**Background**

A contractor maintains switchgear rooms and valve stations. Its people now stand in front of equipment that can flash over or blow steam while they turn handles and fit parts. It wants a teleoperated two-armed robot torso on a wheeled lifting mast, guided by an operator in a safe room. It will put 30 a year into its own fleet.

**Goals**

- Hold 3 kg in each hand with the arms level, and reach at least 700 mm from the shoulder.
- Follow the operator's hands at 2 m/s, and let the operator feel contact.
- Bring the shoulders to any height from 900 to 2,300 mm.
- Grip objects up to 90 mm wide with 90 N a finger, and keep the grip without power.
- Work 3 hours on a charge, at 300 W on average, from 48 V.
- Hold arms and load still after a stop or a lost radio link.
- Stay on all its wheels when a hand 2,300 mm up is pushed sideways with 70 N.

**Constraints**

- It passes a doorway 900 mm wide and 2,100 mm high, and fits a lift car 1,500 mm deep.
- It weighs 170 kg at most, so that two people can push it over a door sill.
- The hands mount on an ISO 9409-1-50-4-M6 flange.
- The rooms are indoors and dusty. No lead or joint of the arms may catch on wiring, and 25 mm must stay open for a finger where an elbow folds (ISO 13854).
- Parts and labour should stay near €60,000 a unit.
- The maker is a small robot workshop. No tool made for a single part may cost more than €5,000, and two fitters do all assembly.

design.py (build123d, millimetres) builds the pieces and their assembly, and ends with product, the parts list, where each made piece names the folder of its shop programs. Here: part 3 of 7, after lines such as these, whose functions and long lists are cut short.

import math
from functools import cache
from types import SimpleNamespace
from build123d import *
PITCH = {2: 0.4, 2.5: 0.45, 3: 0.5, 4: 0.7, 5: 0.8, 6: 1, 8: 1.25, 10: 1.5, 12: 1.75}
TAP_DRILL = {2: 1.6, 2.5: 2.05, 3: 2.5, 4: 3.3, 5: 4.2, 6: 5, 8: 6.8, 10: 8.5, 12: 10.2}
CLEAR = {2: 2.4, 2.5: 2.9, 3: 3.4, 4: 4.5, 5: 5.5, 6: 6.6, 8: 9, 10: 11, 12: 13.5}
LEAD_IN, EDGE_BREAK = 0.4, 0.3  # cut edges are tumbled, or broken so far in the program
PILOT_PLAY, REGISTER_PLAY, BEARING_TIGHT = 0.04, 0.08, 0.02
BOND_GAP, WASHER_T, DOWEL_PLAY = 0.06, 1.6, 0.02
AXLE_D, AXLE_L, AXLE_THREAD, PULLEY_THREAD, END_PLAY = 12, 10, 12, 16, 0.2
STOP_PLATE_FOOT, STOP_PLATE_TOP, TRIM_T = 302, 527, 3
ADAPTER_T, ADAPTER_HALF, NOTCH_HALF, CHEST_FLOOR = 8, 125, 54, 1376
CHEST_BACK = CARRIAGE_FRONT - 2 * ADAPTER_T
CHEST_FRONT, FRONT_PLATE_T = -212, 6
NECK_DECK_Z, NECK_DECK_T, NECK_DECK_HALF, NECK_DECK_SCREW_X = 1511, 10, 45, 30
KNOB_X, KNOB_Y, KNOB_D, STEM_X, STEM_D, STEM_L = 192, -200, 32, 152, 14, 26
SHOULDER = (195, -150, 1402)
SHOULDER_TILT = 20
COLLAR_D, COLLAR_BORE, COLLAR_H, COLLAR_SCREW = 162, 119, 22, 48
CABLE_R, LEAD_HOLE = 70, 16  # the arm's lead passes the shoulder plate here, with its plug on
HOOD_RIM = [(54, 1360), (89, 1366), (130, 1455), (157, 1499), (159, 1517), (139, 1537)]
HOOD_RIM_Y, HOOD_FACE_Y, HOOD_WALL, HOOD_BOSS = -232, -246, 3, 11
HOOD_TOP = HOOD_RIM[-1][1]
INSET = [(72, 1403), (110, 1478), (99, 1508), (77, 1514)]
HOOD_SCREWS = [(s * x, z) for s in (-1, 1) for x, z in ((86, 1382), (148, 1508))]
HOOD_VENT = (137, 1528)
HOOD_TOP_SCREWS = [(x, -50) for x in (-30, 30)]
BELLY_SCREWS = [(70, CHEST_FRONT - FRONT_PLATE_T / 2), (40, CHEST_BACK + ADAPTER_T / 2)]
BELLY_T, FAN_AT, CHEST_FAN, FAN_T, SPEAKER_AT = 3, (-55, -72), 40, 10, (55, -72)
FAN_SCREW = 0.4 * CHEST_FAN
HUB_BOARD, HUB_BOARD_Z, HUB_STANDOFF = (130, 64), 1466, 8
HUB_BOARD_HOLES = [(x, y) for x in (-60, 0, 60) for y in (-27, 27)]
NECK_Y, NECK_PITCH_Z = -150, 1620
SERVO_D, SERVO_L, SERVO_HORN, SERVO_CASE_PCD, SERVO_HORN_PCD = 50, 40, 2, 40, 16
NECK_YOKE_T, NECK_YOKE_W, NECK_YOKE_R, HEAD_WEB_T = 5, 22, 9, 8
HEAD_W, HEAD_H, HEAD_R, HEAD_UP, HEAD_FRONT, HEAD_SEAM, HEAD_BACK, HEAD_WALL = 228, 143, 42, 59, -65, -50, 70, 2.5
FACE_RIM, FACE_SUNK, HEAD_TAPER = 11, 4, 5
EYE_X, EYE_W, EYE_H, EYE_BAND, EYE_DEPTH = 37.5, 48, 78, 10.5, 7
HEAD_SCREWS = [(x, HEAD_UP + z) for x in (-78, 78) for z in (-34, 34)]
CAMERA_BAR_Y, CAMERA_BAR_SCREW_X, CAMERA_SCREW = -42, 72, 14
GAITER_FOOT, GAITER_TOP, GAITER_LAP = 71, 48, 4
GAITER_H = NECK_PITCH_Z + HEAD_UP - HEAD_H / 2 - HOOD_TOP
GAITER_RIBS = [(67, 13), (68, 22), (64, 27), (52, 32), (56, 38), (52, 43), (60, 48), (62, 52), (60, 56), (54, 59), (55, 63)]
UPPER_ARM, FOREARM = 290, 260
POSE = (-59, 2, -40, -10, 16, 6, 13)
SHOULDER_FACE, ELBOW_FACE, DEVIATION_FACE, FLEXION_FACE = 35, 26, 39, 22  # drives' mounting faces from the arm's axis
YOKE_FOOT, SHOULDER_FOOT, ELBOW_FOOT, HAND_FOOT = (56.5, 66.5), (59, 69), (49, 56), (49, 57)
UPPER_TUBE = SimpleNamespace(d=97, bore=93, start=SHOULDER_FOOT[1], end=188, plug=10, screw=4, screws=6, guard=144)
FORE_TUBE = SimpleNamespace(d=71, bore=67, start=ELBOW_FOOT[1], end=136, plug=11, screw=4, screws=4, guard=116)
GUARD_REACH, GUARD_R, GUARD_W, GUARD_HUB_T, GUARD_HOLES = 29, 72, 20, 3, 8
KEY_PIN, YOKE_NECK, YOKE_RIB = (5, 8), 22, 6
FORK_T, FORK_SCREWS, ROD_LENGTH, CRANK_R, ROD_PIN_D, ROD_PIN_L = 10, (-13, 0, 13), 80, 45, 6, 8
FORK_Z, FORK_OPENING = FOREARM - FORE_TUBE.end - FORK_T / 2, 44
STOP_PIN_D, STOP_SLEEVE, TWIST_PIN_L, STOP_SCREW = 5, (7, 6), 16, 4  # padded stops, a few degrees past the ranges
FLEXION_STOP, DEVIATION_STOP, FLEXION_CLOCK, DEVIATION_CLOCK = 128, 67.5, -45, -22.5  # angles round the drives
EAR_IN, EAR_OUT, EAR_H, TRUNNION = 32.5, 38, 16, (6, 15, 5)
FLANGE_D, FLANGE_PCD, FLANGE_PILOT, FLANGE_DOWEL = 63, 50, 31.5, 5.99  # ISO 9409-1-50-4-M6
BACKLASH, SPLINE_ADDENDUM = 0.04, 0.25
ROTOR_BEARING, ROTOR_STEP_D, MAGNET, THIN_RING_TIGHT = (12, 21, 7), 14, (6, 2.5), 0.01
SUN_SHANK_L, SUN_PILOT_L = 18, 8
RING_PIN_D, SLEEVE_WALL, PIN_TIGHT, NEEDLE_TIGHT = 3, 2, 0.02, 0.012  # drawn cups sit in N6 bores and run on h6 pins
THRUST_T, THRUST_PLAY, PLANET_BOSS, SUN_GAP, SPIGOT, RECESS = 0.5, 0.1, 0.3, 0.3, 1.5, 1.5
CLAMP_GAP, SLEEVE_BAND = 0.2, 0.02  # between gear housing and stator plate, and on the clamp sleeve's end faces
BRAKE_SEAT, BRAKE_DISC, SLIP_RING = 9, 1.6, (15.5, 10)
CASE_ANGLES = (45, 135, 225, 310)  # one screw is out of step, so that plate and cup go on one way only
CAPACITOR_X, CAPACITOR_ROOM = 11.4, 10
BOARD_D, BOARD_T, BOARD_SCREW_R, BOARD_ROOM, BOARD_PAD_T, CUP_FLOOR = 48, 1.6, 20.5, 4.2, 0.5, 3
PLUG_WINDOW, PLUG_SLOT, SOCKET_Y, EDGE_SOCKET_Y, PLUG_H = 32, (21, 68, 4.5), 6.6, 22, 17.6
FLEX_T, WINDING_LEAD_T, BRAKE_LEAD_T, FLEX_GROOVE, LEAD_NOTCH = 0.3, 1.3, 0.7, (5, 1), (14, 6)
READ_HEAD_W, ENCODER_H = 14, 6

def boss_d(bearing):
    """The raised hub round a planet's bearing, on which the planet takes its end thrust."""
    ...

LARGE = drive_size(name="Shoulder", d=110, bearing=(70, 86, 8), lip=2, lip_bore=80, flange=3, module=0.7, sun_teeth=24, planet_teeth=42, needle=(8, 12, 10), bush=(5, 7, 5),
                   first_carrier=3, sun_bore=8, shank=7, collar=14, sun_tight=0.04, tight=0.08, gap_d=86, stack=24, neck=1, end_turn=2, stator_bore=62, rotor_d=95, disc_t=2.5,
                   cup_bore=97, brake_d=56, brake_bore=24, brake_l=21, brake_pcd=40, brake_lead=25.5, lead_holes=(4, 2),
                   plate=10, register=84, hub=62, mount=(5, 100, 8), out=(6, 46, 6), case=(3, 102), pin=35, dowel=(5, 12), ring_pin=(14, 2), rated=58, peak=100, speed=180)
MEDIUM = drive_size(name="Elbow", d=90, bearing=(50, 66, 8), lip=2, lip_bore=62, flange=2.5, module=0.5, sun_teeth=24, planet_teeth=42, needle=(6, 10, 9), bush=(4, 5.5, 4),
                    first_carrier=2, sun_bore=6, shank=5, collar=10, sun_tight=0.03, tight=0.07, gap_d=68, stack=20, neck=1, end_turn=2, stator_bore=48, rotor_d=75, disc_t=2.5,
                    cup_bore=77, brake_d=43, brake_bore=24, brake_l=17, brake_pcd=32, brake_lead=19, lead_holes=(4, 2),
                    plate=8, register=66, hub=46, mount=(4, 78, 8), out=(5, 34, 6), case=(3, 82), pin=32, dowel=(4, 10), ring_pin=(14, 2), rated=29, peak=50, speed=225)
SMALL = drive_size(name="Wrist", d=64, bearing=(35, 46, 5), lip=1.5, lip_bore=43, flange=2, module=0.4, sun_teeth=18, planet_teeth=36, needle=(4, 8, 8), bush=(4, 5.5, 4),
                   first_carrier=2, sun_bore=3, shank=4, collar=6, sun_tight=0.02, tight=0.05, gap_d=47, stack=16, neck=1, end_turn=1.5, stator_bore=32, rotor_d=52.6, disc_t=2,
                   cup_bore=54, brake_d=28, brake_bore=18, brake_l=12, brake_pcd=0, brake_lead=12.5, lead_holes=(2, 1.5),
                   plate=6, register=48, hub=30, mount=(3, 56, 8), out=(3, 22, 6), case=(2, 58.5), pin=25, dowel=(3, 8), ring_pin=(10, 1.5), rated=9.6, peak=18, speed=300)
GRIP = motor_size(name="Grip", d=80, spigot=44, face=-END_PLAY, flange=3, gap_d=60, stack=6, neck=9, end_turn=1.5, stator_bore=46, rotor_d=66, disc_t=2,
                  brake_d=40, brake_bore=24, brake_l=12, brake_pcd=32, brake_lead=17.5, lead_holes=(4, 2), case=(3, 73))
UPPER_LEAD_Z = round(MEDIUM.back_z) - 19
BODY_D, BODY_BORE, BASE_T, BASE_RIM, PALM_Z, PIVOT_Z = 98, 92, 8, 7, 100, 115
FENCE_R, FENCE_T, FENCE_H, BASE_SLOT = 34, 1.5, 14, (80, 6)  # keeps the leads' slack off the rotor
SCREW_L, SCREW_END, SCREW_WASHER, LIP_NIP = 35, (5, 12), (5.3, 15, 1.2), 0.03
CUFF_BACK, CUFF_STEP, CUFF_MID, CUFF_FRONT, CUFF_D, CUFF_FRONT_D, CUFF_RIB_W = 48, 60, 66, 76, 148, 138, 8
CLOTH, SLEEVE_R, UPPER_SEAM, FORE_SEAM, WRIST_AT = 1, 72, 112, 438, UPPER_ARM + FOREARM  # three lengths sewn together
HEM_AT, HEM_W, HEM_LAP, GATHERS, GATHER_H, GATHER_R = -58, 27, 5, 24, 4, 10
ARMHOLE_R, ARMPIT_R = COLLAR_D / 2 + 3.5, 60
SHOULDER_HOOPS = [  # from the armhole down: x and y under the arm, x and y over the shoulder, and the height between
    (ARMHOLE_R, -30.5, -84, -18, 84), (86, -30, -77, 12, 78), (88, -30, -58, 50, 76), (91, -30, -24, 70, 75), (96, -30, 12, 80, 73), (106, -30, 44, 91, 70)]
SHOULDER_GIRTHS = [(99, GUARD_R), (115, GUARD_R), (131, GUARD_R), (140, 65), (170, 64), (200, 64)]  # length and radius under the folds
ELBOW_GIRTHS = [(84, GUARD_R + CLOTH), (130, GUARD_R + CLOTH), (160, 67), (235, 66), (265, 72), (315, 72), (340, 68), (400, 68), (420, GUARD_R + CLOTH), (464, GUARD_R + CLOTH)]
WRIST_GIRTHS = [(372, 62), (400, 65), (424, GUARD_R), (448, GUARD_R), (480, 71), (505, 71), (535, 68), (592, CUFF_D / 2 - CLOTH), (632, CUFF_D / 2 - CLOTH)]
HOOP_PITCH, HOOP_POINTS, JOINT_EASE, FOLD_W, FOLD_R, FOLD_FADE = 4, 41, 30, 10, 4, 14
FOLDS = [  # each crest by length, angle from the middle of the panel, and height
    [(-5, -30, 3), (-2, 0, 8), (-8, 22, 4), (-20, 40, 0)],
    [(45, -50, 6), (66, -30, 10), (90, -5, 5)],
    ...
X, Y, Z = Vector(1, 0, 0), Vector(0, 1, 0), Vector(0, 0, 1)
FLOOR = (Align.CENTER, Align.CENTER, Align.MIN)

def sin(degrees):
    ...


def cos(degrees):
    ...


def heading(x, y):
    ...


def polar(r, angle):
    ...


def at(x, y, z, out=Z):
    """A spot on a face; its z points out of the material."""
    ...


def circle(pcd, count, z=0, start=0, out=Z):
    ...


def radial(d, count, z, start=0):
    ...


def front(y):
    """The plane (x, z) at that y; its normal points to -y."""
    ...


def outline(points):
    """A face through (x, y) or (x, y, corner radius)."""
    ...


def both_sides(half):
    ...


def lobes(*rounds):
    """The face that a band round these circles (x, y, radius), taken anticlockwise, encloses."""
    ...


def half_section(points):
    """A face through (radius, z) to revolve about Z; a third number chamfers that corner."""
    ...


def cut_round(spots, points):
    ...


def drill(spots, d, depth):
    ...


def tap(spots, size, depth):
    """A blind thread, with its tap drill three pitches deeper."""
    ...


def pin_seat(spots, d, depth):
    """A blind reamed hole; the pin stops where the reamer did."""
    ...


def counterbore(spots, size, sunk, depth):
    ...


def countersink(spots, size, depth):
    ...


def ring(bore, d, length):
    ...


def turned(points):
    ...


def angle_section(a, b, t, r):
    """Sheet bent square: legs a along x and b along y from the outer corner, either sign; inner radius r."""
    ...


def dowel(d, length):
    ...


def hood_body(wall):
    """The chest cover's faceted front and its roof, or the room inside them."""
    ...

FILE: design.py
def make_chest_cover():
    seat, deck = CHEST_FRONT - FRONT_PLATE_T, NECK_DECK_Z + NECK_DECK_T / 2
    with BuildPart() as part:
        add(hood_body(0))
        with BuildPart(mode=Mode.SUBTRACT):
            add(hood_body(HOOD_WALL))
            drill([at(x, seat, z, Y) for x, z in HOOD_SCREWS], 11, 40)
            drill([at(x, y, HOOD_TOP) for x, y in HOOD_TOP_SCREWS], 11, HOOD_TOP - deck)
        with Locations((0, seat, HOOD_RIM[3][1])):
            Box(400, 300, 300, align=(Align.CENTER, Align.MIN, Align.MAX), mode=Mode.SUBTRACT)
        extrude(front(HOOD_FACE_Y) * inset_outline(0.3), -2, mode=Mode.SUBTRACT)
        with BuildSketch(Plane.XY.offset(HOOD_TOP)):
            with Locations((0, NECK_Y)):
                Circle(GAITER_FOOT)
                Circle(GAITER_FOOT - HOOD_WALL, mode=Mode.SUBTRACT)
        extrude(amount=GAITER_LAP)
        drill([at(0, NECK_Y, HOOD_TOP)], 110, HOOD_WALL)
        drill([at(s * (STEM_X + 8), KNOB_Y, NECK_DECK_Z, X * s) for s in (-1, 1)], STEM_D + 1, 10)
        counterbore([at(x, seat - 40, z, -Y) for x, z in HOOD_SCREWS], 3, 40 - HOOD_BOSS, 40)
        drill([at(x, seat, z, Y) for x, z in HOOD_SCREWS], 3.8, HOOD_BOSS)
        drill([at(s * HOOD_VENT[0], seat, HOOD_VENT[1], Y) for s in (-1, 1)], 5, 40)
        counterbore([at(x, y, HOOD_TOP) for x, y in HOOD_TOP_SCREWS], 3, HOOD_TOP - deck - 10, HOOD_TOP - deck)
    return part.part


def inset_outline(play):
    face = outline(both_sides([(x, z, 8) for x, z in INSET]))
    return Face(face.outer_wire().offset_2d(play)) if play else face


def make_chest_inset():
    with BuildPart() as part:
        extrude(front(HOOD_FACE_Y + 2) * inset_outline(0), 2)
    return part.part


def make_belly_cover():
    a, b = CHEST_FRONT - FRONT_PLATE_T, CHEST_BACK + ADAPTER_T
    with BuildPart() as part:
        extrude(outline(both_sides([(100, a + 0.5), (100, CHEST_BACK - 5), (NOTCH_HALF - 6, CHEST_BACK - 5), (NOTCH_HALF - 6, b)])), -BELLY_T)
        with BuildSketch(front(a + 0.5)):
            with BuildLine():
                Polyline((-100, -8), (-100, -BELLY_T), (100, -BELLY_T), (100, -8))
                ThreePointArc((100, -8), (0, -26), (-100, -8))
            make_face()
        extrude(amount=-12)
        counterbore([at(s * x, y, -30, -Z) for s in (-1, 1) for x, y in BELLY_SCREWS], 3, 30 - BELLY_T, 30)
        with Locations(*[(s * BELLY_SCREWS[0][0], BELLY_SCREWS[0][1]) for s in (-1, 1)]):  # the front screws sit in open slots
            Box(CLEAR[3], 5, 60, align=(Align.CENTER, Align.MAX, Align.CENTER), mode=Mode.SUBTRACT)
        drill([at(FAN_AT[0] + k * FAN_SCREW, FAN_AT[1] + k * FAN_SCREW, 0) for k in (-1, 1)], CLEAR[3], BELLY_T)
        with BuildSketch():  # grilles for fan, speaker and outgoing air
            with Locations(FAN_AT, SPEAKER_AT, (0, NECK_Y)):
                with GridLocations(0, 5.5, 1, 5):
                    SlotOverall(22, 3)
        extrude(amount=-BELLY_T, mode=Mode.SUBTRACT)
    return part.part


def fan_spots(size, z):
    return [at(k * 0.4 * size, k * 0.4 * size, z) for k in (-1, 1)]


def fan(size):
    with BuildPart() as part:
        with BuildSketch():
            RectangleRounded(size, size, 3)
            Circle(size / 2 - 1.5, mode=Mode.SUBTRACT)
            Circle(9)
            with PolarLocations(size / 4 + 3.5, 7):
                Rectangle(size / 2 - 8, 2, rotation=20)
        extrude(amount=FAN_T)
        drill(fan_spots(size, FAN_T), 3, FAN_T)
    return part.part


def make_distribution_board():
    with BuildPart() as part:
        Box(*HUB_BOARD, BOARD_T, align=FLOOR)
        drill([at(x, y, BOARD_T) for x, y in HUB_BOARD_HOLES], 3.2, BOARD_T)
    return part.part


def make_shoulder_collar():
    r = COLLAR_D / 2
    with BuildPart() as part:
        revolve(half_section([(COLLAR_BORE / 2, 0), (r, 0), (r, COLLAR_H, 0.8), (r - 2.5, COLLAR_H), (r - 2.5, 3), (COLLAR_BORE / 2, 3)]), Axis.Z)
        drill([at(u * COLLAR_SCREW, v * COLLAR_SCREW, 3) for u in (-1, 1) for v in (-1, 1)], CLEAR[3], 3)
        with Locations(*[(s * (SHOULDER[1] - CHEST_FRONT + 14.5), 0, 0) for s in (-1, 1)]):  # clears the chest's front plate and the lead
            Box(30, COLLAR_D, 8, mode=Mode.SUBTRACT)
    return part.part


# Neck and head

def make_neck_servo():
    with BuildPart() as part:
        revolve(half_section([(0, 0), (SERVO_D / 2, 0, 1), (SERVO_D / 2, SERVO_L, 1), (12.05, SERVO_L), (12.05, SERVO_L - 8.1), (0, SERVO_L - 8.1)]), Axis.Z)
        drill(circle(SERVO_CASE_PCD, 4, 0, 45, -Z), 3, 8)
    return part.part


def make_neck_servo_output():
    with BuildPart() as part:
        with Locations((0, 0, SERVO_L - 8)):
            Cylinder(12, 8 + SERVO_HORN, align=FLOOR)
        drill(circle(SERVO_HORN_PCD, 4, SERVO_L + SERVO_HORN, 45), 3, 7)
    return part.part


def neck_rise():
    return NECK_PITCH_Z - NECK_DECK_Z - NECK_DECK_T / 2 - SERVO_L - SERVO_HORN


def make_neck_yoke():
    x = SERVO_L / 2 + SERVO_HORN + NECK_YOKE_T
    with BuildPart() as part:
        extrude(Plane.XZ * Pos(x, 0) * angle_section(-x - 12, neck_rise() + 12, NECK_YOKE_T, NECK_YOKE_R), NECK_YOKE_W / 2, both=True)
        drill(circle(SERVO_HORN_PCD, 4, NECK_YOKE_T, 45), CLEAR[3], NECK_YOKE_T)
        drill([at(x, 0, neck_rise(), X) * p for p in circle(SERVO_HORN_PCD, 4, 0, 45)], CLEAR[3], NECK_YOKE_T)
    return part.part


def head_outline(y, inset=0):
    with BuildSketch(front(y)) as section:
        with Locations((0, HEAD_UP)):
            RectangleRounded(HEAD_W - 2 * inset, HEAD_H - 2 * inset, HEAD_R - inset)
    return section.sketch


def eyes(y, inset):
    with BuildSketch(front(y)) as section:
        with Locations((-EYE_X, HEAD_UP), (EYE_X, HEAD_UP)):
            SlotOverall(EYE_H - 2 * inset, EYE_W - 2 * inset, rotation=90)
    return section.sketch


def make_face_plate():
    face = HEAD_FRONT + FACE_SUNK
    inside = face + HEAD_WALL + 1
    with BuildPart() as part:
        extrude(head_outline(HEAD_SEAM), HEAD_SEAM - HEAD_FRONT)
        fillet(part.edges().group_by(Axis.Y)[0], 6)
        loft([head_outline(HEAD_FRONT, FACE_RIM - FACE_SUNK), head_outline(face, FACE_RIM + 1)], mode=Mode.SUBTRACT)
        extrude(head_outline(HEAD_SEAM, HEAD_WALL + 0.3), -3)
        extrude(head_outline(inside, 2 * HEAD_WALL), -20, mode=Mode.SUBTRACT)
        extrude(eyes(inside, EYE_BAND - 2), inside - face - EYE_DEPTH - 2)
        extrude(eyes(face, -0.2), -1, mode=Mode.SUBTRACT)
        extrude(eyes(face, EYE_BAND), -EYE_DEPTH, mode=Mode.SUBTRACT)
        drill([at(s * EYE_X, face, HEAD_UP, -Y) for s in (-1, 1)], 17, 12)
        bar = [(s * CAMERA_BAR_SCREW_X, HEAD_UP) for s in (-1, 1)]
        with BuildSketch(front(inside)):  # bosses
            with Locations(*bar, *HEAD_SCREWS):
                Circle(4.5)
        extrude(amount=inside - CAMERA_BAR_Y)
        drill([at(x, CAMERA_BAR_Y, z, Y) for x, z in (*bar, *HEAD_SCREWS)], 2.3, 12)
        web = Plane.YZ.offset(-SERVO_L / 2)  # carries the pitch servo
        extrude(web * outline([(inside, -4), (-24, -4), (-17, -20, 4), (20, -20, 6), (20, 20, 6), (-25, 38), (inside, 38)]), -HEAD_WEB_T)
        drill([at(-SERVO_L / 2, 0, 0, X) * p for p in circle(SERVO_CASE_PCD, 4, 0, 45)], CLEAR[3], HEAD_WEB_T)
        drill([at(-SERVO_L / 2, 0, 0, X)], 18, HEAD_WEB_T)
    return part.part


def make_head_shell():
    bottom, deep = HEAD_UP - HEAD_H / 2, HEAD_BACK - HEAD_SEAM
    spots = [at(x, HEAD_BACK, z, Y) for x, z in HEAD_SCREWS]
    with BuildPart() as part:
        extrude(head_outline(HEAD_SEAM), -deep, taper=HEAD_TAPER)
        fillet(part.edges().group_by(Axis.Y)[-1], 18)
        with Locations((0, 0, bottom - GAITER_LAP)):
            Cylinder(GAITER_TOP, 20, align=FLOOR)
        with BuildPart(mode=Mode.SUBTRACT) as room:
            extrude(head_outline(HEAD_SEAM, HEAD_WALL), HEAD_WALL - deep, taper=HEAD_TAPER)
            fillet(room.edges().group_by(Axis.Y)[-1], 18 - HEAD_WALL)
            drill(spots, 12, HEAD_BACK - CAMERA_BAR_Y)
        with BuildSketch(Plane.XY.offset(bottom - GAITER_LAP)):  # the neck's opening
            Circle(GAITER_TOP - 2)
            Rectangle(SERVO_L + 26, -HEAD_SEAM, align=(Align.CENTER, Align.MAX))
        extrude(amount=22, mode=Mode.SUBTRACT)
        drill(spots, 8, HEAD_BACK - CAMERA_BAR_Y - 3)
        drill(spots, CLEAR[3], HEAD_BACK - CAMERA_BAR_Y)
    return part.part


def make_eye_ring():
    with BuildPart() as part:
        with BuildSketch():
            SlotOverall(EYE_H, EYE_W, rotation=90)
            SlotOverall(EYE_H - 2 * EYE_BAND, EYE_W - 2 * EYE_BAND, rotation=90, mode=Mode.SUBTRACT)
        extrude(amount=3)
        fillet(part.edges().group_by(Axis.Z)[-1], 1)
    return part.part


def make_camera_bar():
    with BuildPart() as part:
        with BuildSketch():
            RectangleRounded(2 * CAMERA_BAR_SCREW_X + 12, 38, 4)
        extrude(amount=TRIM_T)
        drill([at(s * EYE_X, 0, TRIM_T) for s in (-1, 1)], 17, TRIM_T)
        drill([at(s * CAMERA_BAR_SCREW_X, 0, TRIM_T) for s in (-1, 1)], CLEAR[3], TRIM_T)
        drill([at(s * EYE_X + k * CAMERA_SCREW, k * CAMERA_SCREW, TRIM_T) for s in (-1, 1) for k in (-1, 1)], 2, TRIM_T)
        drill([at(0, 0, TRIM_T)], 9.9, TRIM_T)
    return part.part


def make_camera():
    """A board camera with an M12 x 0.5 lens; z = 0 is the front of its case."""
    with BuildPart() as part:
        Box(34, 34, 3, align=(Align.CENTER, Align.CENTER, Align.MAX))
        with Locations((0, 0, -3)):
            Box(16, 10, 6, align=(Align.CENTER, Align.CENTER, Align.MAX))
        revolve(half_section([(0, 0), (6, 0), (6, 9), (8, 9), (8, 18, 0.6), (5.5, 18), (4, 16.5), (0, 17.5)]), Axis.Z)
        drill([at(-k * CAMERA_SCREW, -k * CAMERA_SCREW, 0) for k in (-1, 1)], CLEAR[2], 3)
    return part.part


# Cloth. A panel is half of a tube whose seams lie in z = 0. It is stretched over a pad; out is the distance from that pad.

def pad_round(slope, points, out, spot=Location()):
    """Turned from (radius, length) about a line that leaves the origin at this slope to x."""
    normals = [Vector(b[1] - a[1], a[0] - b[0]).normalized() for a, b in zip(points, points[1:])]
    grown = [Vector(p) + (m + n) * (out / (1 + m.dot(n))) for p, m, n in zip(points, [normals[0], *normals], [*normals, normals[-1]])]
    body = Solid.revolve(half_section([(0, grown[0].Y), *[(p.X, p.Y) for p in grown], (0, grown[-1].Y)]), 360, Axis.Z)
    return Plane((0, 0, 0), x_dir=-Z, z_dir=(cos(slope), sin(slope), 0)).location * spot * body


def gaiter_pad(out):
    """x runs up the neck."""
    with BuildPart() as pad:
        add(pad_round(0, [(GAITER_FOOT, -25), (GAITER_FOOT, GAITER_LAP + 1), *GAITER_RIBS, (GAITER_TOP, GAITER_H - GAITER_LAP), (GAITER_TOP, GAITER_H + 25)], out))
    return pad.part


def cloth_panel(pad, length):
    with BuildPart() as part:
        add(pad(CLOTH))
        Box(length, 300, 150, align=(Align.MIN, Align.CENTER, Align.MIN), mode=Mode.INTERSECT)
        add(pad(0), mode=Mode.SUBTRACT)
    return part.part

def fold(length, angle, from_seam):
    """How far the folds lift the sleeve here. They die away toward its cross seams."""
    flat = lambda along, around, *_: complex(along, SLEEVE_R * math.radians(around))
    here, crests, fade = flat(length, angle), [], min(max(from_seam / FOLD_FADE, 0), 1)
    for crest in FOLDS:
        lifts = []
        for a, b in zip(crest, crest[1:]):
            t = min(max(((here - flat(*a)) / (flat(*b) - flat(*a))).real, 0), 1)
            near = blend(a, b, t)
            lifts.append(near[2] * math.exp((FOLD_R - math.hypot(abs(here - flat(*near)), FOLD_R)) / FOLD_W))
        crests.append(max(lifts))
    return sum(lift ** 8 for lift in crests) ** (1 / 8) * sin(90 * fade) ** 2


def blend(a, b, t):
    return [u + (v - u) * t for u, v in zip(a, b)]


def hoop_angles():
    return [180 * k / (HOOP_POINTS - 1) - 90 for k in range(HOOP_POINTS)]


def shoulder_hoops():
    """They fan out from the armpit; y runs outward along the first axis, x down the arm."""
    down, outward = polar(1, SHOULDER_TILT + POSE[1]), polar(1, SHOULDER_TILT + POSE[1] + 90)
    armhole = HEM_AT + HEM_W
    sizes = [*[(ARMHOLE_R, y, -ARMHOLE_R, y, ARMHOLE_R) for y in (armhole - 24, armhole - 10, armhole)], *SHOULDER_HOOPS,
             *[(*tuple(down * s - outward * r)[:2], *tuple(down * s + outward * r)[:2], r) for s, r in SHOULDER_GIRTHS]]
    for _ in range(2):
        sizes = [sizes[0], *[blend(a, b, t) for a, b in zip(sizes, sizes[1:]) for t in (0.25, 0.75)], sizes[-1]]
    hoops = []
    for size in sizes:
        middle, across = (Vector(size[2:4]) + Vector(size[:2])) / 2, (Vector(size[2:4]) - Vector(size[:2])) / 2
        points = [middle + across * sin(a) + Z * size[4] * cos(a) for a in hoop_angles()]
        lift = lambda p: fold(p.dot(down), heading(abs(p.Z), p.dot(outward)), min(p.Y - armhole - 2, UPPER_SEAM - 8 - p.dot(down)))
        hoops.append([p + (p - middle).normalized() * lift(p) for p in points])
    return hoops


def joint_hoops(side, girths, joint, slopes, rise, loose):
    """Along x, over a joint that lies so far above the seams' plane, between two limbs of these slopes. The cloth is loose between two lengths."""
    slopes, rise = [side * slope for slope in slopes], side * rise
    hoops, (before, after) = [], (math.tan(math.radians(slope)) for slope in slopes)
    for s in range(girths[0][0], girths[-1][0] + 1, HOOP_PITCH):
        r = next(blend(a, b, (s - a[0]) / (b[0] - a[0]))[1] for a, b in zip(girths, girths[1:]) if s <= b[0])
        turn = min(max((s - joint) / JOINT_EASE, -1), 1)
        slope, x = (sum(slopes) + turn * (slopes[1] - slopes[0])) / 2, (s - joint) * cos(slopes[s > joint])
        middle = Vector(x, 0, rise + x * (after if x > 0 else before) + (after - before) * JOINT_EASE * (1 - abs(turn)) ** 2 / 4)
        up, hoop = Vector(-sin(slope), 0, cos(slope)), []
        for a in hoop_angles():
            reach = r + fold(s, side * a, min(s - loose[0], loose[1] - s))
            around = a / 90 * math.degrees(math.acos(-middle.Z / up.Z / reach))
            hoop.append(middle + (Y * sin(around) + up * cos(around)) * reach)
        hoops.append(hoop)
    return hoops


def elbow_sag():
    return (UPPER_ARM - UPPER_SEAM) * sin(-POSE[3] / 2) / 2


def elbow_hoops(side):
    """Side 1 is the top sleeve, over the crook of the elbow; -1 the under sleeve."""
    return joint_hoops(side, ELBOW_GIRTHS, UPPER_ARM, (POSE[3] / 2, -POSE[3] / 2), -elbow_sag(), (UPPER_SEAM, FORE_SEAM))


def wrist_bend():
    return math.degrees(math.acos(cos(POSE[5]) * cos(POSE[6])))


def wrist_sag():
    return (WRIST_AT - FORE_SEAM) * sin(wrist_bend()) / 2


def wrist_hoops(side):
    """x runs along the tool's axis. Side 1 is the top sleeve, over the back of the wrist."""
    return joint_hoops(side, WRIST_GIRTHS, WRIST_AT, (wrist_bend(), 0), wrist_sag(), (FORE_SEAM + 6, WRIST_AT + CUFF_BACK))


def half_tube(hoops, cloth):
    """Lofted through the hoops: the cloth itself, or the pad under it."""
    curve, sections, last = lambda points: Edge.make_spline(points, parameters=list(range(len(points)))), [], HOOP_POINTS - 1
    for n, hoop in enumerate(hoops):
        middle = (hoop[0] + hoop[last]) / 2
        normals = [p - middle for p in hoop]
        if 0 < n < len(hoops) - 1:
            arounds = [Z, *[b - a for a, b in zip(hoop, hoop[2:])], -Z]
            normals = [(ahead - behind).cross(around) for behind, ahead, around in zip(hoops[n - 1], hoops[n + 1], arounds)]
        skirt = [p + (middle - hoop[last // 2]).normalized() * 12 for p in hoop[::last]]
        back = [p + normal.normalized() * CLOTH for p, normal in zip(hoop, normals)] if cloth else skirt
        sections.append(Wire([curve(hoop), Edge.make_line(hoop[-1], back[-1]), curve(back[::-1]), Edge.make_line(back[0], hoop[0])]))
    return Solid.make_loft(sections)


def sleeve_panel(hoops, start, end, edge=-150):
    """Trimmed at its two ends along x, and at its edge toward -y."""
    with BuildPart() as part:
        add(half_tube(hoops, cloth=True))
        with Locations((start, edge, -10)):
            Box(end - start, 400, 150, align=Align.MIN, mode=Mode.INTERSECT)
    return part.part


@cache
def shoulder_panel():
    slope = SHOULDER_TILT + POSE[1]
    return sleeve_panel(shoulder_hoops(), -100, (UPPER_SEAM + 10) * cos(slope) + GUARD_R * sin(slope), HEM_AT + HEM_W - HEM_LAP)


def elbow_panel(side):
    return sleeve_panel(elbow_hoops(side), *[(seam - UPPER_ARM) * cos(POSE[3] / 2) for seam in (UPPER_SEAM, FORE_SEAM)])


def wrist_panel(side):
    return sleeve_panel(wrist_hoops(side), (FORE_SEAM - 8 - WRIST_AT) * cos(wrist_bend()) - GUARD_R * sin(wrist_bend()), CUFF_STEP)


def gather():
    """One flank of the hem's zigzag, from trough to crest, and the angles by which the band bends at both."""
    pitch, trough = 180 / GATHERS, COLLAR_D / 2
    for _ in range(3):  # the rounded troughs lie on the collar
        flank = polar(trough + GATHER_H, pitch) - X * trough
        lean = 90 - heading(flank.X, flank.Y)
        trough = COLLAR_D / 2 - (GATHER_R + CLOTH) * (1 / cos(lean) - 1)
    return SimpleNamespace(trough=trough, flank=flank, low=2 * lean, high=2 * (lean + pitch))


def make_sleeve_hem():
    """The gathered band round the armhole."""
    trough = gather().trough
    inside = outline([(*tuple(polar(trough + GATHER_H * (k % 2), 180 * k / GATHERS))[:2], GATHER_R + CLOTH * (1 - k % 2)) for k in range(2 * GATHERS)])
    with BuildPart() as part:
        with BuildSketch():
            offset(inside, CLOTH)
            add(inside, mode=Mode.SUBTRACT)
        extrude(amount=HEM_W)
    return part.part


def guard_screws(d, z):
    return radial(d, 3, z)


def pinch_guard(tube):
    """A cup that holds the sleeve off the joint; z = 0 is the circle of its screws."""
    bore, hub, near, far = tube.d / 2 + 0.15, tube.d / 2 + GUARD_HUB_T, GUARD_REACH - GUARD_W / 2, GUARD_REACH + GUARD_W / 2
    with BuildPart() as part:
        revolve(half_section([(bore, -4), (hub, -4), (hub, 3), (GUARD_R, near, 1), (GUARD_R, far, 0.6), (GUARD_R - 2, far), (GUARD_R - 2, near + 1.5),
                              (hub, 5.5), (bore, 5.5)]), Axis.Z)
        drill(circle(hub + GUARD_R - 2, GUARD_HOLES, far, 180 / GUARD_HOLES), LEAD_HOLE, far)
        drill(guard_screws(2 * hub, 0), CLEAR[2], GUARD_HUB_T + 1)
        if tube is FORE_TUBE:  # ways to the screws of the fork base
            with PolarLocations(hub + 7, tube.screws, 45):
                Box(GUARD_R - hub, 9, near + 3, align=(Align.MIN, Align.CENTER, Align.MIN), mode=Mode.SUBTRACT)
    return part.part


# Joint drives

def mount_spots(d, z):
    return circle(d.mount[1], d.mount[2], z, 180 / d.mount[2])


def output_spots(d, z):
    return circle(d.out[1], d.out[2], z, 30)


def case_spots(d, z, out=Z):
    return [spot for angle in CASE_ANGLES for spot in circle(d.case[1], 1, z, angle, out)]


def mount_dowel(d, z):
    return circle(d.mount[1], 1, z, 90)[0]


def output_dowel(d, z):
    return circle(d.out[1], 1, z, 60)[0]


def wrist_stops(angle, z):
    return [circle(SMALL.mount[1], 1, z, k * angle)[0] for k in (-1, 1)]


def drive_seat(d, frame):
    """In a link: the register, bolt circle and dowel hole that take a drive's housing."""
    r = d.register / 2
    cut_round([frame], [(0, 0), (r + LEAD_IN, 0), (r, LEAD_IN), (r, d.plate), (0, d.plate)])
    counterbore([frame * p for p in mount_spots(d, d.plate)], d.mount[0], d.mount[0], d.plate)
    drill([frame * mount_dowel(d, d.plate)], d.dowel[0] + DOWEL_PLAY, d.plate)


def output_seat(d, frame, t, sunk):
    """In a link t thick: the pilot recess, bolt circle and dowel hole that take a drive's output."""
    r = d.hub / 2
    cut_round([frame * Pos(0, 0, d.link_z)], [(0, 0), (r, 0), (r, RECESS), (0, RECESS)])
    spots = [frame * p for p in output_spots(d, d.link_z + t)]
    counterbore(spots, d.out[0], sunk, t) if sunk else drill(spots, CLEAR[d.out[0]], t)
    drill([frame * output_dowel(d, d.link_z + t)], d.dowel[0] + DOWEL_PLAY, t)


def gear_outline(module, teeth, addendum=1, dedendum=1.25, backlash=BACKLASH):
    """Involute teeth of 20 degrees, the first on +x."""
    pitch = module * teeth / 2
    base, tip, root = pitch * cos(20), pitch + module * addendum, pitch - module * dedendum
    involute = lambda r: math.tan(math.acos(min(base / r, 1))) - math.acos(min(base / r, 1))
    thick = module * math.pi / 2 - backlash
    rounded = 0 < base - root < module / 4  # the hob's tip leaves a round root
    start, edges = root + module / 4 if rounded else max(base, root), []

    def on(tooth, flank, r):
        angle = 360 * tooth / teeth + flank * math.degrees(thick / 2 / pitch + involute(pitch) - involute(r))
        return r * cos(angle), r * sin(angle)

    for k in range(teeth):
        for flank in (-1, 1):
            edges.append(Edge.make_three_point_arc(*[on(k, flank, r) for r in (start, (start + tip) / 2, tip)]))
            if start > root and not rounded:
                edges.append(Edge.make_line(on(k, flank, root), on(k, flank, start)))
        edges.append(Edge.make_line(on(k, -1, tip), on(k, 1, tip)))
        edges.append(Edge.make_three_point_arc(on(k, 1, start), on(k + 0.5, 0, root), on(k + 1, -1, start)) if rounded
                     else Edge.make_line(on(k, 1, root), on(k + 1, -1, root)))
    return Face(Wire(edges))


def ring_pins(d, diameter):
    """Two pins keep the ring gear from turning when the warm housing lets go of it."""
    return radial(diameter, 2, (d.motor_z + d.bearing_z) / 2)


def gear_housing(d):
    """It ends short of the stator plate's flange, so that the case screws (M3 at 1 N m, M2 at 0.35) clamp the output bearing's outer ring through the ring gear."""
    seat, lip, r, back = d.bearing[1] / 2, d.lip_bore / 2, d.d / 2, d.motor_z - SPIGOT + CLAMP_GAP
    register = (d.register - REGISTER_PLAY) / 2
    with BuildPart() as part:
        revolve(half_section([(seat, back, EDGE_BREAK), (r, back), (r, 0, LEAD_IN), (register, 0), (register, 3, LEAD_IN), (lip, 3, 0.3), (lip, -d.lip), (seat, -d.lip)]), Axis.Z)
        tap(mount_spots(d, 0), d.mount[0], 2 * d.mount[0] + 3)
        counterbore(case_spots(d, 0), d.case[0], case_screw(d)[1], -back)
        drill(ring_pins(d, d.d), RING_PIN_D, r - seat + 1)
        pin_seat([mount_dowel(d, 0)], d.dowel[0], d.dowel[1] / 2)
        Box(READ_HEAD_W + 0.1, d.d, 5, align=(Align.CENTER, Align.MAX, Align.MIN), mode=Mode.SUBTRACT)  # for the output encoder's read head
        with Locations((0, 0, -FLEX_GROOVE[1])):  # for the output encoder's flat lead
            Box(FLEX_GROOVE[0], d.d, 5, align=(Align.CENTER, Align.MAX, Align.MIN), mode=Mode.SUBTRACT)
    return part.part


def case_screw(d):
    """The length of the screws that close a drive, and how deep their heads lie."""
    length = 30 if d.case[0] > 2 else 20
    return length, round(2 * d.case[0] - d.motor_z - d.rim - length)


def planet_carrier(d):
    seat, hub, top = (d.bearing[0] + THIN_RING_TIGHT) / 2, (d.hub - PILOT_PLAY) / 2, d.link_z + RECESS
    flange = d.bearing[0] / 2 + (d.bearing[1] - d.bearing[0]) / 6
    with BuildPart() as part:
        revolve(half_section([(0, d.carrier_z), (flange, d.carrier_z, 0.3), (flange, d.bearing_z), (seat, d.bearing_z), (seat, -d.lip - END_PLAY, LEAD_IN),
                              (hub, -d.lip - END_PLAY), (hub, top, LEAD_IN), (0, top)]), Axis.Z)
        drill([at(0, 0, top)], round(2 * (d.orbit - d.needle[0] - 1)), top - d.carrier_z - 3)
        pin, through = (d.needle[0] - PIN_TIGHT) / 2, d.carrier_z - top  # the pins are pressed flush with the output face, where the link keeps them in
        cut_round(circle(2 * d.orbit, 3, top), [(0, 0), (pin + LEAD_IN, 0), (pin, -LEAD_IN), (pin, through), (0, through)])
        pin_seat([output_dowel(d, top)], d.dowel[0], d.dowel[1] / 2)
        tap(output_spots(d, top), d.out[0], 2 * d.out[0] + 3)
    return part.part


def clamp_sleeve(d):
    """The link presses it on the output bearing's inner ring."""
    # At assembly it is lapped to 0.03 over the measured gap; drawn at the nominal gap
    bore, r, flange = d.hub / 2, d.hub / 2 + SLEEVE_WALL - BOND_GAP / 2, (d.bearing[0] + (d.bearing[1] - d.bearing[0]) // 3) / 2
    return turned([(bore, -d.lip, 0.3), (flange, -d.lip), (flange, -END_PLAY), (r, -END_PLAY), (r, d.link_z, 0.3), (bore, d.link_z)])


def ring_gear(d):
    r, length = (d.bearing[1] + d.tight) / 2, d.bearing_z - d.ring_z
    with BuildPart() as part:
        revolve(half_section([(0, 0), (r, 0, 0.3), (r, length, 0.3), (0, length)]), Axis.Z)
        drill([at(0, 0, length)], d.bearing[1] - (d.bearing[1] - d.bearing[0]) // 3, d.flange + THRUST_T)
        extrude(ring_teeth(d), length, dir=Z, mode=Mode.SUBTRACT)
        hole, deep = RING_PIN_D / 2 + 0.15, d.ring_pin[1] + 0.3
        cut_round([Pos(0, 0, -d.ring_z) * p for p in ring_pins(d, 2 * r)], [(0, 0), (hole, 0), (hole, -deep), (0, -deep - hole * cos(59) / sin(59))])
    return part.part


def ring_teeth(d):
    return Rot(0, 0, 180 / d.ring_teeth) * gear_outline(d.module, d.ring_teeth, 1.25, 0.75, -1.5 * BACKLASH)


def planet_gear(d, bearing):
    """Only the bosses on its ends touch the hardened faces beside it; the teeth stand back."""
    _, bore, width = bearing
    with BuildPart() as part:
        extrude(Pos(0, 0, PLANET_BOSS) * gear_outline(d.module, d.planet_teeth), width - 2 * PLANET_BOSS, dir=Z)
        Cylinder(boss_d(bearing) / 2, width, align=FLOOR)
        drill([at(0, 0, width)], bore - NEEDLE_TIGHT, width)
    return part.part


def carrier_washer(d):
    """Hardened strip on the planet pins, between the output planets and their aluminium carrier."""
    with BuildPart() as part:
        Cylinder(d.thrust_d / 2, THRUST_T, align=FLOOR)
        drill(circle(2 * d.orbit, 3, THRUST_T), d.needle[0] + 0.2, THRUST_T)
    return part.part


def thrust_washer(d):
    """Hardened strip, clamped between ring gear and stator plate. It covers that plate's screws and lead hole, and keeps the rotor bearing in."""
    return ring(ROTOR_STEP_D + 2, d.spigot - 0.3, THRUST_T)


def spline(d):
    return gear_outline(d.module, d.sun_teeth, 2 * SPLINE_ADDENDUM, 1, 0)


def first_carrier(d):
    """A hardened disc that floats between the two sets of planets and takes the end thrust of both."""
    with BuildPart() as part:
        Cylinder(d.thrust_d / 2, d.first_carrier, align=FLOOR)
        extrude(spline(d), d.first_carrier, dir=Z, mode=Mode.SUBTRACT)
        drill(circle(2 * d.orbit, 3, d.first_carrier), d.bush[0] - PIN_TIGHT, d.first_carrier)
    return part.part


def first_pin(d):
    return dowel(d.bush[0], d.first_carrier + d.bush[2])


def planet_bush(d):
    return ring(d.bush[0] + 0.03, *d.bush[1:])


def output_sun(d):
    """At one end its teeth are turned down to a spline for the first carrier."""
    length, pitch = d.carrier_z - THRUST_T - SUN_GAP - d.first_carrier_z, d.module * d.sun_teeth
    with BuildPart() as part:
        extrude(gear_outline(d.module, d.sun_teeth), length, dir=Z)
        add(ring(pitch + 2 * SPLINE_ADDENDUM * d.module, 2 * pitch, d.first_carrier), mode=Mode.SUBTRACT)
        drill([at(0, 0, length)], d.sun_bore, length)
    return part.part


def sun_gear(d):
    """Its shank is tight only beyond the rotor bearing, whose journal it would otherwise swell."""
    r, pilot, collar, foot = (d.shank + d.sun_tight) / 2, d.shank / 2, d.collar / 2, THRUST_T + SUN_GAP
    with BuildPart() as part:
        extrude(Pos(0, 0, foot) * gear_outline(d.module, d.sun_teeth), d.first_carrier_z - d.ring_z - 2 * SUN_GAP, dir=Z)
        revolve(half_section([(0, -SUN_SHANK_L), (r, -SUN_SHANK_L, LEAD_IN), (r, -SUN_PILOT_L), (pilot, -SUN_PILOT_L), (pilot, 0), (collar, 0), (collar, foot), (0, foot)]), Axis.Z)
    return part.part


def stator_plate(d):
    """Closes the gear room, and carries rotor bearing, stator and brake; z = 0 is the bearing's face. A brake without a bolt circle is bonded in its pocket."""
    spigot, hub, seat = (d.spigot - PILOT_PLAY) / 2, (d.stator_bore - BOND_GAP) / 2, (ROTOR_BEARING[1] - THIN_RING_TIGHT) / 2
    end, pocket = d.core - d.stack, (d.brake_d + (1 if d.brake_pcd else BOND_GAP)) / 2
    with BuildPart() as part:
        revolve(half_section([(seat, d.face, LEAD_IN), (spigot, d.face, LEAD_IN), (spigot, -SPIGOT), (d.d / 2, -SPIGOT), (d.d / 2, d.rim), (hub + 1.5, d.rim), (hub + 1.5, d.core),
                              (hub, d.core), (hub, end, LEAD_IN), (pocket, end, LEAD_IN), (pocket, -BRAKE_SEAT), (9, -BRAKE_SEAT), (9, -ROTOR_BEARING[2]),
                              (seat, -ROTOR_BEARING[2])]), Axis.Z)
        drill(case_spots(d, -SPIGOT), CLEAR[d.case[0]], d.flange)
        if d.brake_pcd:
            countersink(circle(d.brake_pcd, 3, d.face, 60), 3, BRAKE_SEAT + d.face)
        drill([at(0, -d.brake_lead, 0)], d.lead_holes[0], BRAKE_SEAT)  # the way of the brake's lead
        drill(radial(2 * hub + 3, 1, (d.rim + d.core) / 2, -90), d.lead_holes[1], hub + 1.5 - d.brake_lead)
    return part.part


def stator(d):
    bore, r, end = d.stator_bore / 2, d.gap_d / 2 - 0.25, -d.stack
    return turned([(bore, 0), (bore + 2, 0), (bore + 2, d.end_turn, 0.7), (r - 1.5, d.end_turn, 0.7), (r - 1.5, 0), (r, 0), (r, end), (r - 1.5, end),
                   (r - 1.5, end - d.end_turn, 0.7), (bore + 2, end - d.end_turn, 0.7), (bore + 2, end), (bore, end)])


def rotor(d):
    return ring(d.gap_d + 0.5, d.rotor_d, d.core - d.disc + d.disc_t - 0.8)


def rotor_hub(d):
    """Takes the sun's shank, or in a gripper the ball screw's threaded end, which clamps the bearing's inner ring."""
    seat, step, rim, back = (ROTOR_BEARING[0] + THIN_RING_TIGHT) / 2, ROTOR_STEP_D / 2, (d.gap_d + 0.5 - BOND_GAP) / 2, d.disc - d.disc_t
    pocket, land, shoulder = (MAGNET[0] + 0.1) / 2, d.brake_bore / 2, d.brake_z - BRAKE_DISC
    if d is GRIP:
        size, length = SCREW_END
        bore, deep, top = TAP_DRILL[size] / 2, -length - 1 - 3 * PITCH[size], -END_PLAY
        mouth = [(bore, -length - 1), (size / 2, -length - 1), (size / 2, top)]
    else:
        bore, deep, top = d.shank / 2, -SUN_SHANK_L - 2, 0
        mouth = [(bore, top)]
    foot = [(step, shoulder), (land, shoulder), (land, d.disc)]  # the shoulder sets the brake's running gap
    return turned([(0, deep - bore * cos(59) / sin(59)), (bore, deep), *mouth, (seat, top, LEAD_IN), (seat, -ROTOR_BEARING[2]), (step, -ROTOR_BEARING[2], 0.3), *foot,
                   (rim, d.disc, 0.3), (rim, back + 0.8), (d.rotor_d / 2, back + 0.8), (d.rotor_d / 2, back), (4.5, back), (4.5, back - 1.5),
                   (pocket, back - 1.5), (pocket, back + 0.5), (0, back + 0.5)])


def brake(d):
    with BuildPart() as part:
        add(ring(d.brake_bore, d.brake_d, d.brake_l))
        if d.brake_pcd:
            drill(circle(d.brake_pcd, 3, d.brake_l, 60), 3, 9)
    return part.part


def brake_hub(d):
    """An arm brake's hub sits on a tolerance ring, which slips if the teeth close on a turning rotor; a gripper's is pressed on with retaining compound."""
    bore, r = (ROTOR_STEP_D - BEARING_TIGHT if d is GRIP else SLIP_RING[0]) / 2, d.brake_bore / 2 - END_PLAY
    return turned([(bore, -BRAKE_DISC, LEAD_IN), (d.brake_d / 2 - 2, -BRAKE_DISC), (d.brake_d / 2 - 2, -END_PLAY), (r, -END_PLAY), (r, 10), (bore, 10)])


def tolerance_ring():  # its waves are drawn as a plain ring
    return ring(ROTOR_STEP_D, *SLIP_RING)


def motor_cup(d):
    """The motor's leads leave by the open notches in its rim, and are plugged in from behind through the slot in its floor."""
    r, bore, back = d.d / 2, d.cup_bore / 2, d.floor - CUP_FLOOR
    with BuildPart() as part:
        revolve(half_section([(PLUG_WINDOW / 2, back), (r, back, 2), (r, d.rim), (bore, d.rim, LEAD_IN), (bore, d.floor), (PLUG_WINDOW / 2, d.floor)]), Axis.Z)
        with BuildSketch(Plane.XY.offset(back)):
            RectangleRounded(*PLUG_SLOT)
        extrude(amount=d.board - back, mode=Mode.SUBTRACT)
        with Locations((0, 0, d.rim - LEAD_NOTCH[1])):
            Box(LEAD_NOTCH[0], d.d + 2, LEAD_NOTCH[1], align=FLOOR, mode=Mode.SUBTRACT)
        tap(case_spots(d, d.rim), d.case[0], 2 * d.case[0] + 1.5)
        drill(circle(2 * BOARD_SCREW_R, 2, d.floor), 2.5, CUP_FLOOR)
    return part.part


def make_board_thermal_pad():
    """Two of them insulate a driver board from its seat, and pass its heat on."""
    with BuildPart() as part:
        with BuildSketch():
            Circle(BOARD_D / 2 + 1)
            Circle(PLUG_WINDOW / 2 - 0.4, mode=Mode.SUBTRACT)
            split(bisect_by=Plane.YZ.offset(PLUG_SLOT[0] / 2))
        extrude(amount=BOARD_PAD_T)
        drill([at(BOARD_SCREW_R, 0, BOARD_PAD_T)], CLEAR[2.5], BOARD_PAD_T)
    return part.part


def make_driver_board():
    with BuildPart() as part:
        Cylinder(BOARD_D / 2, BOARD_T, align=FLOOR)
        drill(circle(2 * BOARD_SCREW_R, 2, BOARD_T), 2.7, BOARD_T)
    return part.part


def encoder_scale(d):
    return ring(d.hub + 2 * SLEEVE_WALL, d.hub + 7, ENCODER_H)


def encoder_reader(d):
    """The potted read head: its 5 x 5 sensor stands upright and faces the scale's two tracks."""
    with BuildPart() as part:
        add(ring(d.hub + 8, d.register - 0.4, ENCODER_H))
        Box(READ_HEAD_W, d.d, ENCODER_H, align=(Align.CENTER, Align.MAX, Align.MIN), mode=Mode.INTERSECT)
    return part.part


# Arm links. Each is drawn about its joint's centre, with the arm along -z and the joint's axis along y.

def cross_drive(face):
    """The place of a drive that lies across the arm."""
    return Pos(0, face, 0) * Rot(-90, 0, 0)


def make_shoulder_yoke():
    d, (low, high), half = LARGE, YOKE_FOOT, LARGE.hub / 2 + 5
    with BuildPart() as part:
        with BuildSketch(front(SHOULDER_FACE + d.plate)) as plate:
            Circle(d.d / 2 + 2)
            Rectangle(2 * half, high, align=(Align.CENTER, Align.MIN))
            fillet(plate.vertices().filter_by_position(Axis.Y, 10, low), 12)
        extrude(amount=d.plate)
        with BuildSketch(Plane.XY.offset(low)):
            Circle(half)
            Rectangle(2 * half, SHOULDER_FACE + d.plate, align=(Align.CENTER, Align.MIN))
        extrude(amount=high - low)
        drive_seat(d, cross_drive(SHOULDER_FACE))
        output_seat(d, Pos(0, 0, high + d.link_z) * Rot(180, 0, 0), high - low, 5)
    return part.part


def twist_stop(tube, z):
    """The padded pin that passes round a tube until it meets one of its two stop screws."""
    return at(0, (tube.d + STOP_SLEEVE[0] + 1) / 2, z - tube.start, -Z)


def stop_screws(tube, d):
    """Four holes, of which each arm uses two."""
    return radial(tube.d, 4, d.plate / 2, 45)


def output_bracket(d, face, t, foot, after, tube):
    """Joins the output of a drive across the arm to that of the twist drive after it."""
    (near, far), half, y = foot, d.hub / 2 + 4, face + d.link_z + t
    with BuildPart() as part:
        with BuildSketch(front(y)):
            Circle(half)
            Rectangle(2 * half, far, align=(Align.CENTER, Align.MAX))
        extrude(amount=t)
        with BuildSketch(Plane.XY.offset(-far)):
            Circle(half)
            Rectangle(2 * half, y, align=(Align.CENTER, Align.MIN))
        extrude(amount=far - near)
        add(Pos(0, 0, -far) * ring(2 * ARMPIT_R, 4 * ARMPIT_R, far - near + 0.5), mode=Mode.SUBTRACT)  # its corners clear the sleeve
        output_seat(d, cross_drive(face), t, 5)
        output_seat(after, Pos(0, 0, -far - after.link_z), far - near, after.out[0])
        pin_seat([twist_stop(tube, 0)], STOP_PIN_D, TWIST_PIN_L / 2)
    return part.part


def tube_seat(tube, d):
    """How far from the joint the twist drive's mounting face lies."""
    return tube.start + d.link_z


def key_spot(d, z):
    """The dowel that clocks a spigot in its tube and takes the twist."""
    return radial(d, 1, z, 180)[0]


def key_slot(d, z):
    """Open toward the tube's end at -z."""
    with Locations((-d / 2, 0, z + KEY_PIN[0] / 2 + 0.5)):
        Box(8, KEY_PIN[0] + DOWEL_PLAY, 20, align=(Align.CENTER, Align.CENTER, Align.MAX), mode=Mode.SUBTRACT)


def arm_tube(tube, d):
    """Holds the twist drive; z = 0 is that drive's mounting face."""
    r, bore, end = tube.d / 2, tube.bore / 2, tube_seat(tube, d) - tube.end
    with BuildPart() as part:
        revolve(half_section([(0, 0), (bore, 0), (bore, end, LEAD_IN), (r, end), (r, d.plate, 1), (0, d.plate)]), Axis.Z)
        drive_seat(d, Location())
        drill(radial(tube.d, tube.screws, end + tube.plug / 2, 45), CLEAR[tube.screw], 3)
        drill(stop_screws(tube, d), STOP_SCREW, r - d.register / 2 + 1)
        drill(guard_screws(tube.d, tube_seat(tube, d) - tube.guard), 2, 3)
        if tube is UPPER_TUBE:
            drill(radial(tube.d, 1, UPPER_LEAD_Z, -90), LEAD_HOLE, 4)
        else:
            key_slot(tube.d, end + tube.plug / 2)
    return part.part


def tube_plug(tube, z, hollow):
    """The spigot that closes an arm tube, standing on z."""
    r = (tube.bore - REGISTER_PLAY) / 2
    revolve(half_section([(hollow / 2, z), (r, z), (r, z + tube.plug, LEAD_IN), (hollow / 2, z + tube.plug)]), Axis.Z)
    drill(radial(tube.bore, tube.screws, z + tube.plug / 2, 45), tube.screw, r - hollow / 2 + 1)


def make_elbow_yoke():
    d, top = MEDIUM, UPPER_ARM - UPPER_TUBE.end
    with BuildPart() as part:
        with BuildSketch(front(ELBOW_FACE + d.plate)) as plate:
            Circle(d.d / 2 + 1)
            add(outline(both_sides([(YOKE_NECK, 0), (YOKE_NECK, top - 4, 10.5), (33, top - 4), (33, top)])))
            fillet(plate.vertices().filter_by_position(Axis.Y, 10, d.d / 2), 12)
        extrude(amount=d.plate + YOKE_RIB)
        drill([at(0, ELBOW_FACE - YOKE_RIB, 0, -Y)], d.d + 20, YOKE_RIB)
        with BuildSketch(Plane.XY.offset(top)):
            Circle(UPPER_TUBE.d / 2)
            with Locations((0, -14)):
                Circle(20, mode=Mode.SUBTRACT)
        extrude(amount=-4)
        tube_plug(UPPER_TUBE, top, 78)
        drive_seat(d, cross_drive(ELBOW_FACE))
    return part.part


def make_fork_base():
    with BuildPart() as part:
        with BuildSketch():
            add(outline(both_sides([(18, -DEVIATION_FACE), (FORE_TUBE.d / 2, -16, 20), (FORE_TUBE.d / 2, 16, 20), (18, DEVIATION_FACE)])))
            Circle(FORK_OPENING / 2, mode=Mode.SUBTRACT)
        extrude(amount=FORK_T / 2, both=True)
        tube_plug(FORE_TUBE, FORK_T / 2, 53)
        drill([Rot(0, 0, s * 90) * key_spot(FORE_TUBE.bore, (FORK_T + FORE_TUBE.plug) / 2) for s in (-1, 1)],
              KEY_PIN[0] - PIN_TIGHT, KEY_PIN[1])  # each arm uses one
        tap([at(x, s * DEVIATION_FACE, 0, Y * s) for x in FORK_SCREWS for s in (-1, 1)], 4, 11.5)
    return part.part


def fork_cheek(driven):
    """Flat, with the wrist's centre at the origin and y toward the elbow; z = 0 is its inner face."""
    t, top = SMALL.plate, FORK_Z + FORK_T / 2
    with BuildPart() as part:
        with BuildSketch() as plate:
            add(outline(both_sides([(11, -11, 10), (18, 45), (18, top)])))
            if driven:
                with Locations((0, ROD_LENGTH)):
                    Circle(SMALL.d / 2 + 1.5)
                fillet([v for v in plate.vertices() if abs(abs(v.X) - 18) < 0.01 and 46 < v.Y < top - 1], 6)
            else:
                with Locations((0, 66)):
                    SlotOverall(70, 16, rotation=90, mode=Mode.SUBTRACT)
        extrude(amount=t)
        drill([at(0, 0, 0, -Z)], TRUNNION[1] - BEARING_TIGHT / 2, TRUNNION[2])
        drill([at(0, 0, t)], TRUNNION[1] - 2, t)
        countersink([at(x, FORK_Z, t) for x in FORK_SCREWS], 4, t)
        if driven:
            drive_seat(SMALL, Pos(0, ROD_LENGTH) * Rot(0, 0, 180 + DEVIATION_CLOCK))
            drill([Pos(0, ROD_LENGTH) * p for p in wrist_stops(DEVIATION_STOP, t)], STOP_PIN_D, t)
    return part.part


def make_wrist_crank():
    with BuildPart() as part:
        extrude(lobes((0, 0, 18), (-CRANK_R, 0, 6.5)), 5)
        output_seat(SMALL, Pos(0, 0, -SMALL.link_z), 5, 0)
        drill([at(-CRANK_R, 0, 5)], 5, 5)
    return part.part


def make_wrist_rod():
    with BuildPart() as part:
        with BuildSketch() as plan:
            Rectangle(7, ROD_LENGTH, align=(Align.CENTER, Align.MIN))
            with Locations((0, 0), (0, ROD_LENGTH)):
                Circle(6)
            fillet([v for v in plan.vertices() if abs(abs(v.X) - 3.5) < 0.01], 8)
        extrude(amount=ROD_PIN_L - 2 * END_PLAY)
        drill([at(0, y, ROD_PIN_L) for y in (0, ROD_LENGTH)], ROD_PIN_D, ROD_PIN_L)
    return part.part


def flexion_drive():
    return Pos(FLEXION_FACE, 0, 0) * Rot(0, 90, 0)


def make_wrist_gimbal():
    d, x = SMALL, FLEXION_FACE + SMALL.plate
    with BuildPart() as part:
        with BuildSketch(Plane.YZ.offset(FLEXION_FACE)) as plate:
            Circle(EAR_IN)
            Rectangle(2 * EAR_OUT, EAR_H)
            fillet([v for v in plate.vertices() if abs(abs(v.Y) - EAR_H / 2) < 0.01 and abs(v.X) < EAR_IN], 5.5)
        extrude(amount=d.plate)
        extrude(outline([(x, EAR_IN), (x, EAR_OUT), (-CRANK_R - 7, EAR_OUT), (-CRANK_R - 7, EAR_IN)]), EAR_H / 2, both=True)
        extrude(outline([(x, -EAR_IN), (x, -EAR_OUT), (-8, -EAR_OUT), (-8, -EAR_IN)]), EAR_H / 2, both=True)
        drive_seat(d, flexion_drive() * Rot(0, 0, FLEXION_CLOCK))  # turned so that its leads pass the ears by
        drill([flexion_drive() * p for p in wrist_stops(FLEXION_STOP, d.plate)], STOP_PIN_D, d.plate)
        drill([at(0, s * EAR_OUT, 0, Y * s) for s in (-1, 1)], TRUNNION[0], EAR_OUT - EAR_IN)
        drill([at(-CRANK_R, EAR_OUT, 0, Y)], 5, EAR_OUT - EAR_IN)
    return part.part


def make_tool_flange():
    (near, far), t = HAND_FOOT, 7
    x = FLEXION_FACE + SMALL.link_z + t
    with BuildPart() as part:
        with BuildSketch(Plane.YZ.offset(x - t)):
            Circle(19)
            Rectangle(38, far, align=(Align.CENTER, Align.MAX))
        extrude(amount=t)
        with BuildSketch(Plane.XY.offset(-far)) as foot:
            Circle(FLANGE_D / 2)
            Rectangle(x, 38, align=(Align.MIN, Align.CENTER))
            fillet([v for v in foot.vertices() if 10 < v.X < x - 1 and abs(v.Y) > 1], 7)
        extrude(amount=far - near)
        output_seat(SMALL, flexion_drive(), t, 3)
        drill([at(0, 0, -far, -Z)], FLANGE_PILOT, far - near)
        drill(circle(FLANGE_PCD, 4, -far, 45, -Z), 6, far - near)
        drill([at(0, FLANGE_PCD / 2, -far, -Z)], FLANGE_DOWEL, far - near)
    return part.part


# Gripper. Its flat links are drawn in (x, z of the tool), with their thickness along z.

def body_screws(d, base):
    return radial(d, 4, base - BASE_RIM / 2, 45)


def cuff_screws(d, base):
    return radial(d, 2, base - BASE_RIM / 2, 90)


def make_gripper_base():
    r, pilot = (BODY_BORE - REGISTER_PLAY) / 2, (FLANGE_PILOT - PILOT_PLAY) / 2
    with BuildPart() as part:
        revolve(half_section([(14, -3), (pilot, -3), (pilot, 0), (r - 5, 0), (r - 5, -BASE_RIM), (r, -BASE_RIM), (r, BASE_T, LEAD_IN),
                              (FENCE_R + FENCE_T, BASE_T), (FENCE_R + FENCE_T, BASE_T + FENCE_H), (FENCE_R, BASE_T + FENCE_H, LEAD_IN), (FENCE_R, BASE_T),
                              (PLUG_WINDOW / 2, BASE_T), (PLUG_WINDOW / 2, 1.5), (14, 1.5)]), Axis.Z)
        with BuildSketch(Plane.XY.offset(BASE_T - BASE_SLOT[1])):
            RectangleRounded(PLUG_SLOT[0], BASE_SLOT[0], PLUG_SLOT[2])
        extrude(amount=FENCE_H + BASE_SLOT[1], mode=Mode.SUBTRACT)
        countersink(circle(FLANGE_PCD, 4, BASE_T, 45), 6, BASE_T)
        with BuildSketch(Plane.XY.offset(BASE_T)), Locations((CAPACITOR_X, 0)):
            Circle(CAPACITOR_ROOM / 2)
        extrude(amount=-BASE_T - 3, mode=Mode.SUBTRACT)
        drill([at(0, -FLANGE_PCD / 2, BASE_T)], 6.1, BASE_T)
        drill(circle(2 * BOARD_SCREW_R, 2, BASE_T), 2.5, BASE_T)
        drill([*body_screws(2 * r, 0), *cuff_screws(2 * r, 0)], 3, 6)
        drill([key_spot(2 * r, -BASE_RIM / 2)], KEY_PIN[0] - PIN_TIGHT, 6)
    return part.part
